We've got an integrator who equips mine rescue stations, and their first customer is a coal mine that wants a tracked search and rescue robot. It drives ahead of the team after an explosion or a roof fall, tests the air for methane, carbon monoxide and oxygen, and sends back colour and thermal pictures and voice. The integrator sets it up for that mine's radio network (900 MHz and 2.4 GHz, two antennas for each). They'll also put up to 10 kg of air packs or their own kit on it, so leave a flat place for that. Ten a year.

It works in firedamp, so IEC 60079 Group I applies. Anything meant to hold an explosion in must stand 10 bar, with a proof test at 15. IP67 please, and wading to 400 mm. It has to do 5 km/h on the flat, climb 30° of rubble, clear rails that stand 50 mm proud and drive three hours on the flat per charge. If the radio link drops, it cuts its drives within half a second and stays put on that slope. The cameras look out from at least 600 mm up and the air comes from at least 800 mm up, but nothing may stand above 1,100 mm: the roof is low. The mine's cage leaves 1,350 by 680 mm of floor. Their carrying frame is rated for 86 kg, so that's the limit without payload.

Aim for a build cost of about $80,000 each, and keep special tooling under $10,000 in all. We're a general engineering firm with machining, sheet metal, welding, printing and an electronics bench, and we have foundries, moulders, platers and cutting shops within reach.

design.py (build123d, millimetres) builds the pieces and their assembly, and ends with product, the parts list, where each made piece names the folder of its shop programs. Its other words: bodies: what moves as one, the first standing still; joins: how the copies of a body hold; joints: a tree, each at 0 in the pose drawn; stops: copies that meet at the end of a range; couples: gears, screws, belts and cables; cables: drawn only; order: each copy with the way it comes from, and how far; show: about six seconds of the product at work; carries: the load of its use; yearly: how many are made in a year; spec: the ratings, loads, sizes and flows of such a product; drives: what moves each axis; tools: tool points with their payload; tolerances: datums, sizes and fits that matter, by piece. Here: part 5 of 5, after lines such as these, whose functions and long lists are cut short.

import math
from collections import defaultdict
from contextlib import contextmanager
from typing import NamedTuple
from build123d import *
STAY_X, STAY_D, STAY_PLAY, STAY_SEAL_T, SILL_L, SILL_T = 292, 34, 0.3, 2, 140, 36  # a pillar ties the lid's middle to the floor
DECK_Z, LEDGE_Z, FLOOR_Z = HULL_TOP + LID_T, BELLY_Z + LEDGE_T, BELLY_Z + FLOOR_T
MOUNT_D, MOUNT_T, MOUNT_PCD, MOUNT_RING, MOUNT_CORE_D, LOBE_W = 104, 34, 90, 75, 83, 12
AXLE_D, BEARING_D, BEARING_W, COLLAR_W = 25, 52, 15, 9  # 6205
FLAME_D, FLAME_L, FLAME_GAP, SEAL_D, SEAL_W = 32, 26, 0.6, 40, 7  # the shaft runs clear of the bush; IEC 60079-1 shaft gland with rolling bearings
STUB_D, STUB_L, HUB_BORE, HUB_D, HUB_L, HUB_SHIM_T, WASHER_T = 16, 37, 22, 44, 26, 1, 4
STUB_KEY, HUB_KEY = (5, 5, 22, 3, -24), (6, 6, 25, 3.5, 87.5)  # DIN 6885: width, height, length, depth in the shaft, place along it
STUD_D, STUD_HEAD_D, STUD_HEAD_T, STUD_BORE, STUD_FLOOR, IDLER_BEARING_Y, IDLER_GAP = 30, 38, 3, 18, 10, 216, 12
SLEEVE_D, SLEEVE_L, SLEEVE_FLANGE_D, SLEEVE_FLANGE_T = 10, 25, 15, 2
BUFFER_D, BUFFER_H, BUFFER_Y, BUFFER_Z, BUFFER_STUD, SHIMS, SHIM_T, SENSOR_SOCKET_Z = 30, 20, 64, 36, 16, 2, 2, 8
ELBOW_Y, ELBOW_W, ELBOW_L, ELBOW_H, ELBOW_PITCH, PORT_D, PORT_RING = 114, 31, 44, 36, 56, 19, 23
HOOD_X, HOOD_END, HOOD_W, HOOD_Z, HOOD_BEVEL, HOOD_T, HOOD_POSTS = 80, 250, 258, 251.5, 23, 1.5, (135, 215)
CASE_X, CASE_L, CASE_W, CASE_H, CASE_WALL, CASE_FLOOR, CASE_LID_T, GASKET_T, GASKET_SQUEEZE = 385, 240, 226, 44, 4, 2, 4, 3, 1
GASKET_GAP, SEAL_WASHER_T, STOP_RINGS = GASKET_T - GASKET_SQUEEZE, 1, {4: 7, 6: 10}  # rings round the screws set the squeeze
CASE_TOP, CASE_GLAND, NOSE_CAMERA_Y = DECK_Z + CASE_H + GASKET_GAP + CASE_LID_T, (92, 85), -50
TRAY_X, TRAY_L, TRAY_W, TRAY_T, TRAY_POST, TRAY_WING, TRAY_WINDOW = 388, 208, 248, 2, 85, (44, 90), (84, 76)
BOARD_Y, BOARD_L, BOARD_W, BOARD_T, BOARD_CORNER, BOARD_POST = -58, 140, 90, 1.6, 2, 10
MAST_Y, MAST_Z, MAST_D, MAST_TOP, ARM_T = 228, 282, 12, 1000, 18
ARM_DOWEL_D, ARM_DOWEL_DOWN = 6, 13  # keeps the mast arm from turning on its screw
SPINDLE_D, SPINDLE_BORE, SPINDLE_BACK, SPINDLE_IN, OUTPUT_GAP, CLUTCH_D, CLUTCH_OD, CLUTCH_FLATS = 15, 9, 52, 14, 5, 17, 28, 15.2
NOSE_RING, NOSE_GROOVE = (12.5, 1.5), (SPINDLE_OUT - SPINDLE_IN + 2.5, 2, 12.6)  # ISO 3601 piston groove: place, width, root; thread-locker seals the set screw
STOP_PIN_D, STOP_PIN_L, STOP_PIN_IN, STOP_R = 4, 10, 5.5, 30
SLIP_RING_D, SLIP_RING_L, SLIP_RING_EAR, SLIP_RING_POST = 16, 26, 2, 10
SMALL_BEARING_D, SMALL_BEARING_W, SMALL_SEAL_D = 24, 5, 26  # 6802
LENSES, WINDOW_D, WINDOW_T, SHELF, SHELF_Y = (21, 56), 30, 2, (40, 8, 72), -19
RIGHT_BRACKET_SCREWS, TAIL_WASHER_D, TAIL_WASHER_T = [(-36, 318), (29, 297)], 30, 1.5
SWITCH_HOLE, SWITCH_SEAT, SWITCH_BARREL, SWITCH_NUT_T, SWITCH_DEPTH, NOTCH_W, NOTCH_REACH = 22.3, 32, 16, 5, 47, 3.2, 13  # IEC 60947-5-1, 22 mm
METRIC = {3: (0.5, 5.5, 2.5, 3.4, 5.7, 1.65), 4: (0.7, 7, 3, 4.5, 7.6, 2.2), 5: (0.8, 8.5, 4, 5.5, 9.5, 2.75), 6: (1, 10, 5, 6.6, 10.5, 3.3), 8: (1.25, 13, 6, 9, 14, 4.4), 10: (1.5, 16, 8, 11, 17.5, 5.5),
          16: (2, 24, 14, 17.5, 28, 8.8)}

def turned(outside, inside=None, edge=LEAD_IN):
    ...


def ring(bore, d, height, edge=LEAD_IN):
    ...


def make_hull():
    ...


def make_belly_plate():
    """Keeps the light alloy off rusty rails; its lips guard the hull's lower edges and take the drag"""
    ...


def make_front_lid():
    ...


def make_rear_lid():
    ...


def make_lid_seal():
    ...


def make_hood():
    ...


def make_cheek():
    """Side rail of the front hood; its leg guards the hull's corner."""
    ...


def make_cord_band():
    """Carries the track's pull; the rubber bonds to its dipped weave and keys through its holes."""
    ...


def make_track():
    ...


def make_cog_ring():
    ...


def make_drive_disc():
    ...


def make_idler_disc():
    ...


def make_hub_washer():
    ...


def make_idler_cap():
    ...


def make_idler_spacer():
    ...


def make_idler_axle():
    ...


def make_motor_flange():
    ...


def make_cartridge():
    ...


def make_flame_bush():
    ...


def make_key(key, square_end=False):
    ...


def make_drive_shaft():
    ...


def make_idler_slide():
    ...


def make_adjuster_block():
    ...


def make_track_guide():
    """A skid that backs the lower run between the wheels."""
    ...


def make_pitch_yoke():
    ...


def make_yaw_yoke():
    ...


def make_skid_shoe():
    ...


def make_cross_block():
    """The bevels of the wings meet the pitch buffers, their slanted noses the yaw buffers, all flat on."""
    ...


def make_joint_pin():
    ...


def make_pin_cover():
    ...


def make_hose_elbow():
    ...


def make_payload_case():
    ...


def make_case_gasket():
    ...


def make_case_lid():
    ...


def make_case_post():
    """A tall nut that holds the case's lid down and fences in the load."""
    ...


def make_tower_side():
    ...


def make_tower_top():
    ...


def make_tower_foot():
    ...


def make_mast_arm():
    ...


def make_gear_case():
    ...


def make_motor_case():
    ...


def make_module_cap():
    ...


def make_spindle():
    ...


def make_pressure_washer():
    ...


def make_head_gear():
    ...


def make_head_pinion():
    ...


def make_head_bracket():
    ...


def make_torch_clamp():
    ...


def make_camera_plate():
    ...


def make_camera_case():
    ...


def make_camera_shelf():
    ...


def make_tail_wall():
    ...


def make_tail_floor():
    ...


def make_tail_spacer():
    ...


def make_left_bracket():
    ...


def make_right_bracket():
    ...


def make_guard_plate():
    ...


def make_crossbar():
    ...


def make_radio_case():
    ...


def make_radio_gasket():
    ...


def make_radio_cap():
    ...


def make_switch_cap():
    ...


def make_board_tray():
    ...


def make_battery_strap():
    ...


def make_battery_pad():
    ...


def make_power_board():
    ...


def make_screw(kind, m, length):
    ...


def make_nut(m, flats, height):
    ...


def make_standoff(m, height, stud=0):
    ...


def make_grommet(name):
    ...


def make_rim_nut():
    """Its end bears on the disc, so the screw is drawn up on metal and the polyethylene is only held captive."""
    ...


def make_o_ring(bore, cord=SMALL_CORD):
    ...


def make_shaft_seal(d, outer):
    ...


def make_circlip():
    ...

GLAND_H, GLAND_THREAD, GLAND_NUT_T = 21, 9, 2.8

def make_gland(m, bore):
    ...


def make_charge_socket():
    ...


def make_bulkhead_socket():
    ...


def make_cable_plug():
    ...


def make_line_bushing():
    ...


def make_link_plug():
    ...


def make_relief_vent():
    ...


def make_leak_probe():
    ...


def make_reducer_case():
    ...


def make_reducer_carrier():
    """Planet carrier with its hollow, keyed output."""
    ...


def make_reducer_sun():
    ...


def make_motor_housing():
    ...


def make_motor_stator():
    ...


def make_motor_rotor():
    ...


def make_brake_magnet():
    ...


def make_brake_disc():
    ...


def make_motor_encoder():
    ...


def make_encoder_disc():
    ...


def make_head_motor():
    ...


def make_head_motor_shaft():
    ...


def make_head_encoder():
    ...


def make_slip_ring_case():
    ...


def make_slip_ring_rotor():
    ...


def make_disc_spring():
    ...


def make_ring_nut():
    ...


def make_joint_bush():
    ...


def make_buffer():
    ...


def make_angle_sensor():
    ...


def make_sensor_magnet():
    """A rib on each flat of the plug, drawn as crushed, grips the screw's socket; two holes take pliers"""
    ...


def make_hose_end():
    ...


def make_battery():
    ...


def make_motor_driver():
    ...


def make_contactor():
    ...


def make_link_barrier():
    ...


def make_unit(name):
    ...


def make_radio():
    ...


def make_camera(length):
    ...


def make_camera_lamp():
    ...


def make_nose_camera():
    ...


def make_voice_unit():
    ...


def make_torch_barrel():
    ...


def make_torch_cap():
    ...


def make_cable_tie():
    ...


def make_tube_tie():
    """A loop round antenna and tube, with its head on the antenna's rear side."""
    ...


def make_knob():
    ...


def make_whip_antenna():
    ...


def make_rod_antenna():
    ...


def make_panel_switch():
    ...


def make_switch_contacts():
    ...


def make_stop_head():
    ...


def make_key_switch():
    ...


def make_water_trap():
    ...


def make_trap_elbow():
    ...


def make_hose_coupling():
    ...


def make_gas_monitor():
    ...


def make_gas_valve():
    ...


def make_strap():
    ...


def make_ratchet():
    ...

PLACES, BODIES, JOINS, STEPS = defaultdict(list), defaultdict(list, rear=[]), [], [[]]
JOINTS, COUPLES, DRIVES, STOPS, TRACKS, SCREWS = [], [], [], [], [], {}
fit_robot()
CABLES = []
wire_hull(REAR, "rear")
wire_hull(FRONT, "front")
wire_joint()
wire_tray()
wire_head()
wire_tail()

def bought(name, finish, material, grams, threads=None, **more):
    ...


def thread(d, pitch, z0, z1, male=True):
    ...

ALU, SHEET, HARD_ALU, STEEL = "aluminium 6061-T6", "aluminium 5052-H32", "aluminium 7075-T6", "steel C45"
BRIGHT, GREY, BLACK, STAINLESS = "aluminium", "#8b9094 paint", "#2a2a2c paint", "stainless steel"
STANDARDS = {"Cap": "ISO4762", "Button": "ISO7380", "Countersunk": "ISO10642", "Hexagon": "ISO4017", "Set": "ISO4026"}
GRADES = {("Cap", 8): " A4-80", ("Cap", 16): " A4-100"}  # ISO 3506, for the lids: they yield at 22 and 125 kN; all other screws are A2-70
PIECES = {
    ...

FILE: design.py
    "Tray standoff": bought(f"aluminium hexagon standoff M4 x {TRAY_POST}, stud 6", BRIGHT, ALU, 9.5, thread(4, 0.7, 0, -6) + thread(4, 0.7, TRAY_POST, TRAY_POST - 10, False)),
    "Board standoff": bought("brass hexagon standoff M3 x 10, tapped through", "brass", "brass", 1.6, thread(3, 0.5, 0, BOARD_POST, False)),
    "Washer M8": {"bought": "ISO7089 M8", "finish": STAINLESS},
    "Nut M4": {"bought": "ISO4032 M4", "finish": STAINLESS},
    "Locknut M8": {"bought": "ISO4035 M8", "finish": STAINLESS},
    **{name: {"bought": f"{STANDARDS[kind]} M{m}x{length}" + GRADES.get((kind, m), ""), "finish": STAINLESS} for name, (kind, m, length) in SCREWS.items()},
}


def copies(piece, shape):
    return [place * shape for place in PLACES[piece]]


if __name__ == "__main__":
    assembly = Compound(children=[
        *copies("Hull", make_hull()),  # Hull
        *copies("Front lid", make_front_lid()),  # Front lid
        *copies("Rear lid", make_rear_lid()),  # Rear lid
        *copies("Cheek", make_cheek()),  # Cheek
        *copies("Motor flange", make_motor_flange()),  # Motor flange
        *copies("Cartridge", make_cartridge()),  # Cartridge
        *copies("Idler slide", make_idler_slide()),  # Idler slide
        *copies("Idler spacer", make_idler_spacer()),  # Idler spacer
        *copies("Adjuster block", make_adjuster_block()),  # Adjuster block
        *copies("Hose elbow", make_hose_elbow()),  # Hose elbow
        *copies("Case post", make_case_post()),  # Case post
        *copies("Tower foot", make_tower_foot()),  # Tower foot
        *copies("Tower top", make_tower_top()),  # Tower top
        *copies("Mast arm", make_mast_arm()),  # Mast arm
        *copies("Gear case", make_gear_case()),  # Gear case
        *copies("Motor case", make_motor_case()),  # Motor case
        *copies("Head bracket", make_head_bracket()),  # Head bracket
        *copies("Torch clamp", make_torch_clamp()),  # Torch clamp
        *copies("Camera plate", make_camera_plate()),  # Camera plate
        *copies("Camera case", make_camera_case()),  # Camera case
        *copies("Camera shelf", make_camera_shelf()),  # Camera shelf
        *copies("Crossbar", make_crossbar()),  # Crossbar
        *copies("Tail spacer", make_tail_spacer()),  # Tail spacer
        *copies("Drive disc", make_drive_disc()),  # Drive disc
        *copies("Idler disc", make_idler_disc()),  # Idler disc
        *copies("Payload case", make_payload_case()),  # Payload case
        *copies("Idler cap", make_idler_cap()),  # Idler cap
        *copies("Pitch yoke", make_pitch_yoke()),  # Pitch yoke
        *copies("Yaw yoke", make_yaw_yoke()),  # Yaw yoke
        *copies("Cross block", make_cross_block()),  # Cross block
        *copies("Tower side", make_tower_side()),  # Tower side
        *copies("Left bracket", make_left_bracket()),  # Left bracket
        *copies("Right bracket", make_right_bracket()),  # Right bracket
        *copies("Guard plate", make_guard_plate()),  # Guard plate
        *copies("Case lid", make_case_lid()),  # Case lid
        *copies("Pin cover", make_pin_cover()),  # Pin cover
        *copies("Module cap", make_module_cap()),  # Module cap
        *copies("Board tray", make_board_tray()),  # Board tray
        *copies("Battery strap", make_battery_strap()),  # Battery strap
        *copies("Hood", make_hood()),  # Hood
        *copies("Tail wall", make_tail_wall()),  # Tail wall
        *copies("Tail floor", make_tail_floor()),  # Tail floor
        *copies("Radio cap", make_radio_cap()),  # Radio cap
        *copies("Switch cap", make_switch_cap()),  # Switch cap
        *copies("Radio case", make_radio_case()),  # Radio case
        *copies("Drive shaft", make_drive_shaft()),  # Drive shaft
        *copies("Idler axle", make_idler_axle()),  # Idler axle
        *copies("Joint pin", make_joint_pin()),  # Joint pin
        *copies("Spindle", make_spindle()),  # Spindle
        *copies("Head pinion", make_head_pinion()),  # Head pinion
        *copies("Flame bush", make_flame_bush()),  # Flame bush
        *copies("Head gear", make_head_gear()),  # Head gear
        *copies("Hub washer", make_hub_washer()),  # Hub washer
        *copies("Cog ring", make_cog_ring()),  # Cog ring
        *copies("Track guide", make_track_guide()),  # Track guide
        *copies("Belly plate", make_belly_plate()),  # Belly plate
        *copies("Track", make_track()),  # Track
        *copies("Case gasket", make_case_gasket()),  # Case gasket
        *copies("Battery pad", make_battery_pad()),  # Battery pad
        *copies("Radio gasket", make_radio_gasket()),  # Radio gasket
        *copies("Pressure washer", make_pressure_washer()),  # Pressure washer
        *copies("Skid shoe", make_skid_shoe()),  # Skid shoe
        *copies("Power board", make_power_board()),  # Power board
        *copies("Reducer case", make_reducer_case()),  # Reducer case
        *copies("Reducer carrier", make_reducer_carrier()),  # Reducer carrier
        *copies("Reducer sun", make_reducer_sun()),  # Reducer sun
        *copies("Motor housing", make_motor_housing()),  # Motor housing
        *copies("Motor stator", make_motor_stator()),  # Motor stator
        *copies("Motor rotor", make_motor_rotor()),  # Motor rotor
        *copies("Brake magnet", make_brake_magnet()),  # Brake magnet
        *copies("Brake disc", make_brake_disc()),  # Brake disc
        *copies("Motor encoder", make_motor_encoder()),  # Motor encoder
        *copies("Encoder disc", make_encoder_disc()),  # Encoder disc
        *copies("Head motor", make_head_motor()),  # Head motor
        *copies("Head motor shaft", make_head_motor_shaft()),  # Head motor shaft
        *copies("Head encoder", make_head_encoder()),  # Head encoder
        *copies("Head encoder ring", ring(SPINDLE_D, 20, 9, 0.3)),  # Head encoder ring
        *copies("Slip ring case", make_slip_ring_case()),  # Slip ring case
        *copies("Slip ring rotor", make_slip_ring_rotor()),  # Slip ring rotor
        *copies("Slip ring spacer", ring(3.2, 5, SLIP_RING_POST, 0)),  # Slip ring spacer
        *copies("Wheel bearing inner", ring(AXLE_D, 33.6, BEARING_W)),  # Wheel bearing inner
        *copies("Wheel bearing outer", ring(33.7, BEARING_D, BEARING_W)),  # Wheel bearing outer
        *copies("Head bearing inner", ring(SPINDLE_D, 17.9, SMALL_BEARING_W, 0.3)),  # Head bearing inner
        *copies("Head bearing outer", ring(18, SMALL_BEARING_D, SMALL_BEARING_W, 0.3)),  # Head bearing outer
        *copies("Drive shaft seal", make_shaft_seal(AXLE_D, SEAL_D)),  # Drive shaft seal
        *copies("Idler seal", make_shaft_seal(STUD_D, BEARING_D)),  # Idler seal
        *copies("Spindle seal", make_shaft_seal(SPINDLE_D, SMALL_SEAL_D)),  # Spindle seal
        *copies("Flange seal", make_o_ring(MOUNT_RING)),  # Flange seal
        *copies("Elbow seal", make_o_ring(PORT_RING)),  # Elbow seal
        *copies("Spindle O-ring", make_o_ring(*NOSE_RING)),  # Spindle O-ring
        *copies("Lid seal", make_lid_seal()),  # Lid seal
        *copies("Stub key", make_key(STUB_KEY)),  # Stub key
        *copies("Hub key", make_key(HUB_KEY, True)),  # Hub key
        *copies("Rim nut", make_rim_nut()),  # Rim nut
        *copies("Circlip", make_circlip()),  # Circlip
        *copies("Joint bush", make_joint_bush()),  # Joint bush
        *copies("Cord band", make_cord_band()),  # Cord band
        *copies("Hub shim", ring(HUB_BORE + 0.1, 30, HUB_SHIM_T, 0)),  # Hub shim
        *copies("Bonded seal", ring(4.5, 7, SEAL_WASHER_T, 0)),  # Bonded seal
        *copies("Stop ring M4", ring(METRIC[4][3], STOP_RINGS[4], GASKET_GAP, 0)),  # Stop ring M4
        *copies("Stop ring M6", ring(METRIC[6][3], STOP_RINGS[6], GASKET_GAP, 0)),  # Stop ring M6
        *copies("Gland nut M12", make_nut(12, 15, GLAND_NUT_T)),  # Gland nut M12
        *copies("Gland nut M16", make_nut(16, 19, GLAND_NUT_T)),  # Gland nut M16
        *copies("Charge socket", make_charge_socket()),  # Charge socket
        *copies("Bulkhead socket", make_bulkhead_socket()),  # Bulkhead socket
        *copies("Cable plug", make_cable_plug()),  # Cable plug
        *copies("Line bushing", make_line_bushing()),  # Line bushing
        *copies("Link plug", make_link_plug()),  # Link plug
        *copies("Pillar seal", ring(16.7, 30, STAY_SEAL_T, 0)),  # Pillar seal
        *copies("Relief vent", make_relief_vent()),  # Relief vent
        *copies("Leak probe", make_leak_probe()),  # Leak probe
        *copies("Stop buffer", make_buffer()),  # Stop buffer
        *copies("Buffer shim", ring(8.4, 24, SHIM_T, 0)),  # Buffer shim
        *copies("Tray grommet", make_grommet("Tray grommet")),  # Tray grommet
        *copies("Coax grommet", make_grommet("Coax grommet")),  # Coax grommet
        *copies("Hose grommet", make_grommet("Hose grommet")),  # Hose grommet
        *copies("Guide sleeve", turned((0, SLEEVE_D, SLEEVE_L - SLEEVE_FLANGE_T, SLEEVE_FLANGE_D, SLEEVE_L), (0, METRIC[6][3], SLEEVE_L))),  # Guide sleeve
        *copies("Angle sensor", make_angle_sensor()),  # Angle sensor
        *copies("Sensor magnet", make_sensor_magnet()),  # Sensor magnet
        *copies("Yoke dowel", turned((0, 8, 20), edge=0.8)),  # Yoke dowel
        *copies("Arm dowel", turned((0, ARM_DOWEL_D, 20), edge=0.6)),  # Arm dowel
        *copies("Module dowel", turned((0, 3, 10), edge=0.3)),  # Module dowel
        *copies("Stop pin", turned((0, STOP_PIN_D, STOP_PIN_L), edge=0.4)),  # Stop pin
        *copies("Friction washer", ring(CLUTCH_D + 0.4, CLUTCH_OD, 1, 0.2)),  # Friction washer
        *copies("Disc spring", make_disc_spring()),  # Disc spring
        *copies("Ring nut", make_ring_nut()),  # Ring nut
        *copies("Hose end", make_hose_end()),  # Hose end
        *copies("Gland M12", make_gland(12, 6.5)),  # Gland M12
        *copies("Gland M16", make_gland(16, 9)),  # Gland M16
        *copies("Brass gland", make_gland(16, 5)),  # Brass gland

        *copies("Battery", make_battery()),  # Battery
        *copies("Motor driver", make_motor_driver()),  # Motor driver
        *copies("Contactor", make_contactor()),  # Contactor
        *copies("Computer", make_unit("Computer")),  # Computer
        *copies("Network switch", make_unit("Network switch")),  # Network switch
        *copies("Video encoder", make_unit("Video encoder")),  # Video encoder
        *copies("Head driver", make_unit("Head driver")),  # Head driver
        *copies("Safety barrier", make_unit("Safety barrier")),  # Safety barrier
        *copies("Link barrier", make_link_barrier()),  # Link barrier
        *copies("Inertial sensor", make_unit("Head driver")),  # Inertial sensor
        *copies("Radio", make_radio()),  # Radio
        *copies("Whip antenna", make_whip_antenna()),  # Whip antenna
        *copies("Rod antenna", make_rod_antenna()),  # Rod antenna
        *copies("Antenna nut", make_nut(16, 20, 4)),  # Antenna nut
        *copies("Stop button", make_panel_switch()),  # Stop button
        *copies("Stop button contacts", make_switch_contacts()),  # Stop button contacts
        *copies("Stop button head", make_stop_head()),  # Stop button head
        *copies("Key switch", make_key_switch()),  # Key switch
        *copies("Key switch contacts", make_switch_contacts()),  # Key switch contacts
        *copies("Switch nut", make_nut(22, 27, SWITCH_NUT_T)),  # Switch nut
        *copies("Colour camera", make_camera(42)),  # Colour camera
        *copies("Thermal camera", make_camera(30)),  # Thermal camera
        *copies("Camera lamp", make_camera_lamp()),  # Camera lamp
        *copies("Driving camera", make_nose_camera()),  # Driving camera
        *copies("Glass window", turned((0, WINDOW_D, WINDOW_T), edge=0.2)),  # Glass window
        *copies("Germanium window", turned((0, WINDOW_D, WINDOW_T), edge=0.2)),  # Germanium window
        *copies("Voice unit", make_voice_unit()),  # Voice unit
        *copies("Torch barrel", make_torch_barrel()),  # Torch barrel
        *copies("Torch cap", make_torch_cap()),  # Torch cap
        *copies("Torch button", turned((-1, 28, 3), edge=1)),  # Torch button
        *copies("Tower knob", make_knob()),  # Tower knob
        *copies("Sampling mast", ring(MAST_D - 3, MAST_D, MAST_TOP - MAST_Z, 0.3)),  # Sampling mast
        *copies("Gas monitor", make_gas_monitor()),  # Gas monitor
        *copies("Gas valve", make_gas_valve()),  # Gas valve
        *copies("Gas valve knob", turned((0, 30, 12), edge=2)),  # Gas valve knob
        *copies("Water trap", make_water_trap()),  # Water trap
        *copies("Trap elbow", make_trap_elbow()),  # Trap elbow
        *copies("Hose coupling", make_hose_coupling()),  # Hose coupling
        *copies("Cable tie", make_cable_tie()),  # Cable tie
        *copies("Tube tie", make_tube_tie()),  # Tube tie
        *copies("Tail washer", ring(8.4, TAIL_WASHER_D, TAIL_WASHER_T, 0)),  # Tail washer
        *copies("Strap", make_strap()),  # Strap
        *copies("Strap ratchet", make_ratchet()),  # Strap ratchet
        *copies("Hood standoff", make_standoff(4, HOOD_Z - HOOD_T - DECK_Z, 7)),  # Hood standoff
        *copies("Tray standoff", make_standoff(4, TRAY_POST, 6)),  # Tray standoff
        *copies("Board standoff", make_standoff(3, BOARD_POST)),  # Board standoff
        *copies("Washer M8", ring(8.4, 16, 1.6, 0)),  # Washer M8
        *copies("Nut M4", make_nut(4, 7, 3.2)),  # Nut M4
        *copies("Locknut M8", make_nut(8, 13, 4)),  # Locknut M8
        *copies("Button screw M3x6", make_screw("Button", 3, 6)),  # Button screw M3x6
        *copies("Button screw M3x8", make_screw("Button", 3, 8)),  # Button screw M3x8
        *copies("Button screw M4x10", make_screw("Button", 4, 10)),  # Button screw M4x10
        *copies("Button screw M4x12", make_screw("Button", 4, 12)),  # Button screw M4x12
        *copies("Button screw M4x16", make_screw("Button", 4, 16)),  # Button screw M4x16
        *copies("Button screw M5x16", make_screw("Button", 5, 16)),  # Button screw M5x16
        *copies("Button screw M6x16", make_screw("Button", 6, 16)),  # Button screw M6x16
        *copies("Button screw M8x16", make_screw("Button", 8, 16)),  # Button screw M8x16
        *copies("Cap screw M3x8", make_screw("Cap", 3, 8)),  # Cap screw M3x8
        *copies("Cap screw M3x12", make_screw("Cap", 3, 12)),  # Cap screw M3x12
        *copies("Cap screw M3x16", make_screw("Cap", 3, 16)),  # Cap screw M3x16
        *copies("Cap screw M3x20", make_screw("Cap", 3, 20)),  # Cap screw M3x20
        *copies("Cap screw M4x8", make_screw("Cap", 4, 8)),  # Cap screw M4x8
        *copies("Cap screw M4x10", make_screw("Cap", 4, 10)),  # Cap screw M4x10
        *copies("Cap screw M4x14", make_screw("Cap", 4, 14)),  # Cap screw M4x14
        *copies("Cap screw M4x16", make_screw("Cap", 4, 16)),  # Cap screw M4x16
        *copies("Cap screw M4x18", make_screw("Cap", 4, 18)),  # Cap screw M4x18
        *copies("Cap screw M4x70", make_screw("Cap", 4, 70)),  # Cap screw M4x70
        *copies("Cap screw M5x16", make_screw("Cap", 5, 16)),  # Cap screw M5x16
        *copies("Cap screw M6x20", make_screw("Cap", 6, 20)),  # Cap screw M6x20
        *copies("Cap screw M6x25", make_screw("Cap", 6, 25)),  # Cap screw M6x25
        *copies("Cap screw M6x35", make_screw("Cap", 6, 35)),  # Cap screw M6x35
        *copies("Cap screw M6x55", make_screw("Cap", 6, 55)),  # Cap screw M6x55
        *copies("Cap screw M8x25", make_screw("Cap", 8, 25)),  # Cap screw M8x25
        *copies("Cap screw M8x30", make_screw("Cap", 8, 30)),  # Cap screw M8x30
        *copies("Cap screw M8x35", make_screw("Cap", 8, 35)),  # Cap screw M8x35
        *copies("Cap screw M10x30", make_screw("Cap", 10, 30)),  # Cap screw M10x30
        *copies("Cap screw M16x45", make_screw("Cap", 16, 45)),  # Cap screw M16x45
        *copies("Countersunk screw M4x12", make_screw("Countersunk", 4, 12)),  # Countersunk screw M4x12
        *copies("Countersunk screw M4x16", make_screw("Countersunk", 4, 16)),  # Countersunk screw M4x16
        *copies("Countersunk screw M5x16", make_screw("Countersunk", 5, 16)),  # Countersunk screw M5x16
        *copies("Hexagon screw M8x20", make_screw("Hexagon", 8, 20)),  # Hexagon screw M8x20
        *copies("Hexagon screw M8x75", make_screw("Hexagon", 8, 75)),  # Hexagon screw M8x75
        *copies("Hexagon screw M8x80", make_screw("Hexagon", 8, 80)),  # Hexagon screw M8x80
        *copies("Hexagon screw M10x30", make_screw("Hexagon", 10, 30)),  # Hexagon screw M10x30
        *copies("Set screw M3x4", make_screw("Set", 3, 4)),  # Set screw M3x4
        *copies("Set screw M5x12", make_screw("Set", 5, 12)),  # Set screw M5x12
        *copies("Set screw M6x25", make_screw("Set", 6, 25)),  # Set screw M6x25
    ])

product = {
    "name": "Tracked mine rescue robot",
    "yearly": 10,
    "pieces": PIECES,
    "bodies": dict(BODIES),
    "joins": JOINS,
    "joints": JOINTS,
    "stops": STOPS,
    "couples": COUPLES,
    "drives": DRIVES,
    "tools": [{"on": "Case lid-1", "at": [CASE_X, 0, CASE_TOP], "payload_kg": 10}],
    "carries": [{"on": ["Case lid-1"], "newtons": 100}],
    "tolerances": {"Flame bush": {"features": [{"at": [(AXLE_D + FLAME_GAP) / 2, 0, FLAME_L / 2], "size": "H9"}]}},
    # Rails, in each hull
    #   drive    25.6 V, 28 A rated, 70 A peak: battery (80 A fuse), contactor, motor driver; 10 mm2 leads
    #   control  25.6 V, 4 A: battery, J2, F1 (6.3 A), reverse guard Q4, main switch Q5; the key's first pole turns on both boards
    #   safe     25.6 V, 1.8 A: F2 (3.15 A) and the contacts of K1 and K2 in series, each read back; feeds contactor coil, brakes and head, so a stop cuts all six drives
    #   loops    A and B, 25.6 V, 16 mA each: F4 and 220 ohm each, to the coil of K1 (A) or K2 (B); a 0.3 s watchdog holds each coil in. Each pair has an earthed screen.
    #            Rear: through one NC contact of the stop button each (A also the key's second pole). Front: through the link barrier's relays, which the rear loops hold in
    #   charge   29.2 V, 5 A: capped socket in the hull's nose, to the pack's own charge input, which gives no current back
    #   head     25.6 V, 0.7 A: from safe, F3 (1.25 A), J11        field    25.6 V, 0.25 A: F5 (1 A), J8, link barrier
    #   12 V, 3 A: converter U1, with a fuse on each branch that leaves the hull        5 V, 0.1 A: regulator U2
    # No lead leaves a hull from the board. Tail and tower cable pass the safety barrier; link cable, nose lead and angle lead pass each hull's link barrier
    # Loads and sensors
    #   4 track motors, 14 A rated, 35 A peak: motor driver, 2 x 40 A, 9 mm lead of 3 x 2.5 mm2; 4 encoders: the same driver, 3 mm lead
    #   4 brakes, 0.45 A each: Q2 and Q3, J4 and J6; 2 contactor coils: J7; motor drivers' CAN, whose bus voltage shows a welded contactor: J3
    #   pan and tilt motors, 0.3 A, and their encoders: head driver (J11; its logic stays on 12 V), barrier, tower cable; tilt through the slip ring
    #   colour camera, thermal camera, camera lamp, voice unit: video encoder (F8, J12), barrier, tower cable, slip ring, tilt spindle
    #   driving camera (front) and gas monitor (rear, 0.2 A at most): the link barrier's feed, which holds 12 V up to 0.4 A, and the nose lead; leak probes: J1
    #   pitch and yaw sensors: the 5 V feed of the rear and the front link barrier; inertial sensor: the 12 V pin of the front J11
    #   stop button, key switch and the radios' supply (F7): rear J5, barrier, tail cable; computer: J9; network switch: J10
    #   Ethernet: computer, video encoder and each radio have their own port of the switch and two pairs; the radios' pass barrier and tail cable
    #   CAN, video, stop loops and key between the hulls: J8, link barrier, socket and plug at each end of the link cable. The torch has its own cells; there is no fan.
    "cables": CABLES,
    "order": STEPS[0],
    "show": [{"move": {name: 360 for name in TRACKS}, "seconds": 1.5, "steady": True},
             {"move": {"pan": -100, "tilt": 40}, "seconds": 1.2},
             {"move": {"pan": 90, "tilt": -30, "pitch": 25, "yaw": 8, **{name: 720 for name in TRACKS}}, "seconds": 2},
             {"move": {"pan": 0, "tilt": 0, "pitch": 0, "yaw": 0, **{name: 1080 for name in TRACKS}}, "seconds": 1.5}],
    "spec": {"grams": 86000, "size": [1200, 610, None], "volts": 25.6, "ip": 67, "loads": [{"in": f"Hull-{k}", "bar": 10} for k in (1, 2)]},
}
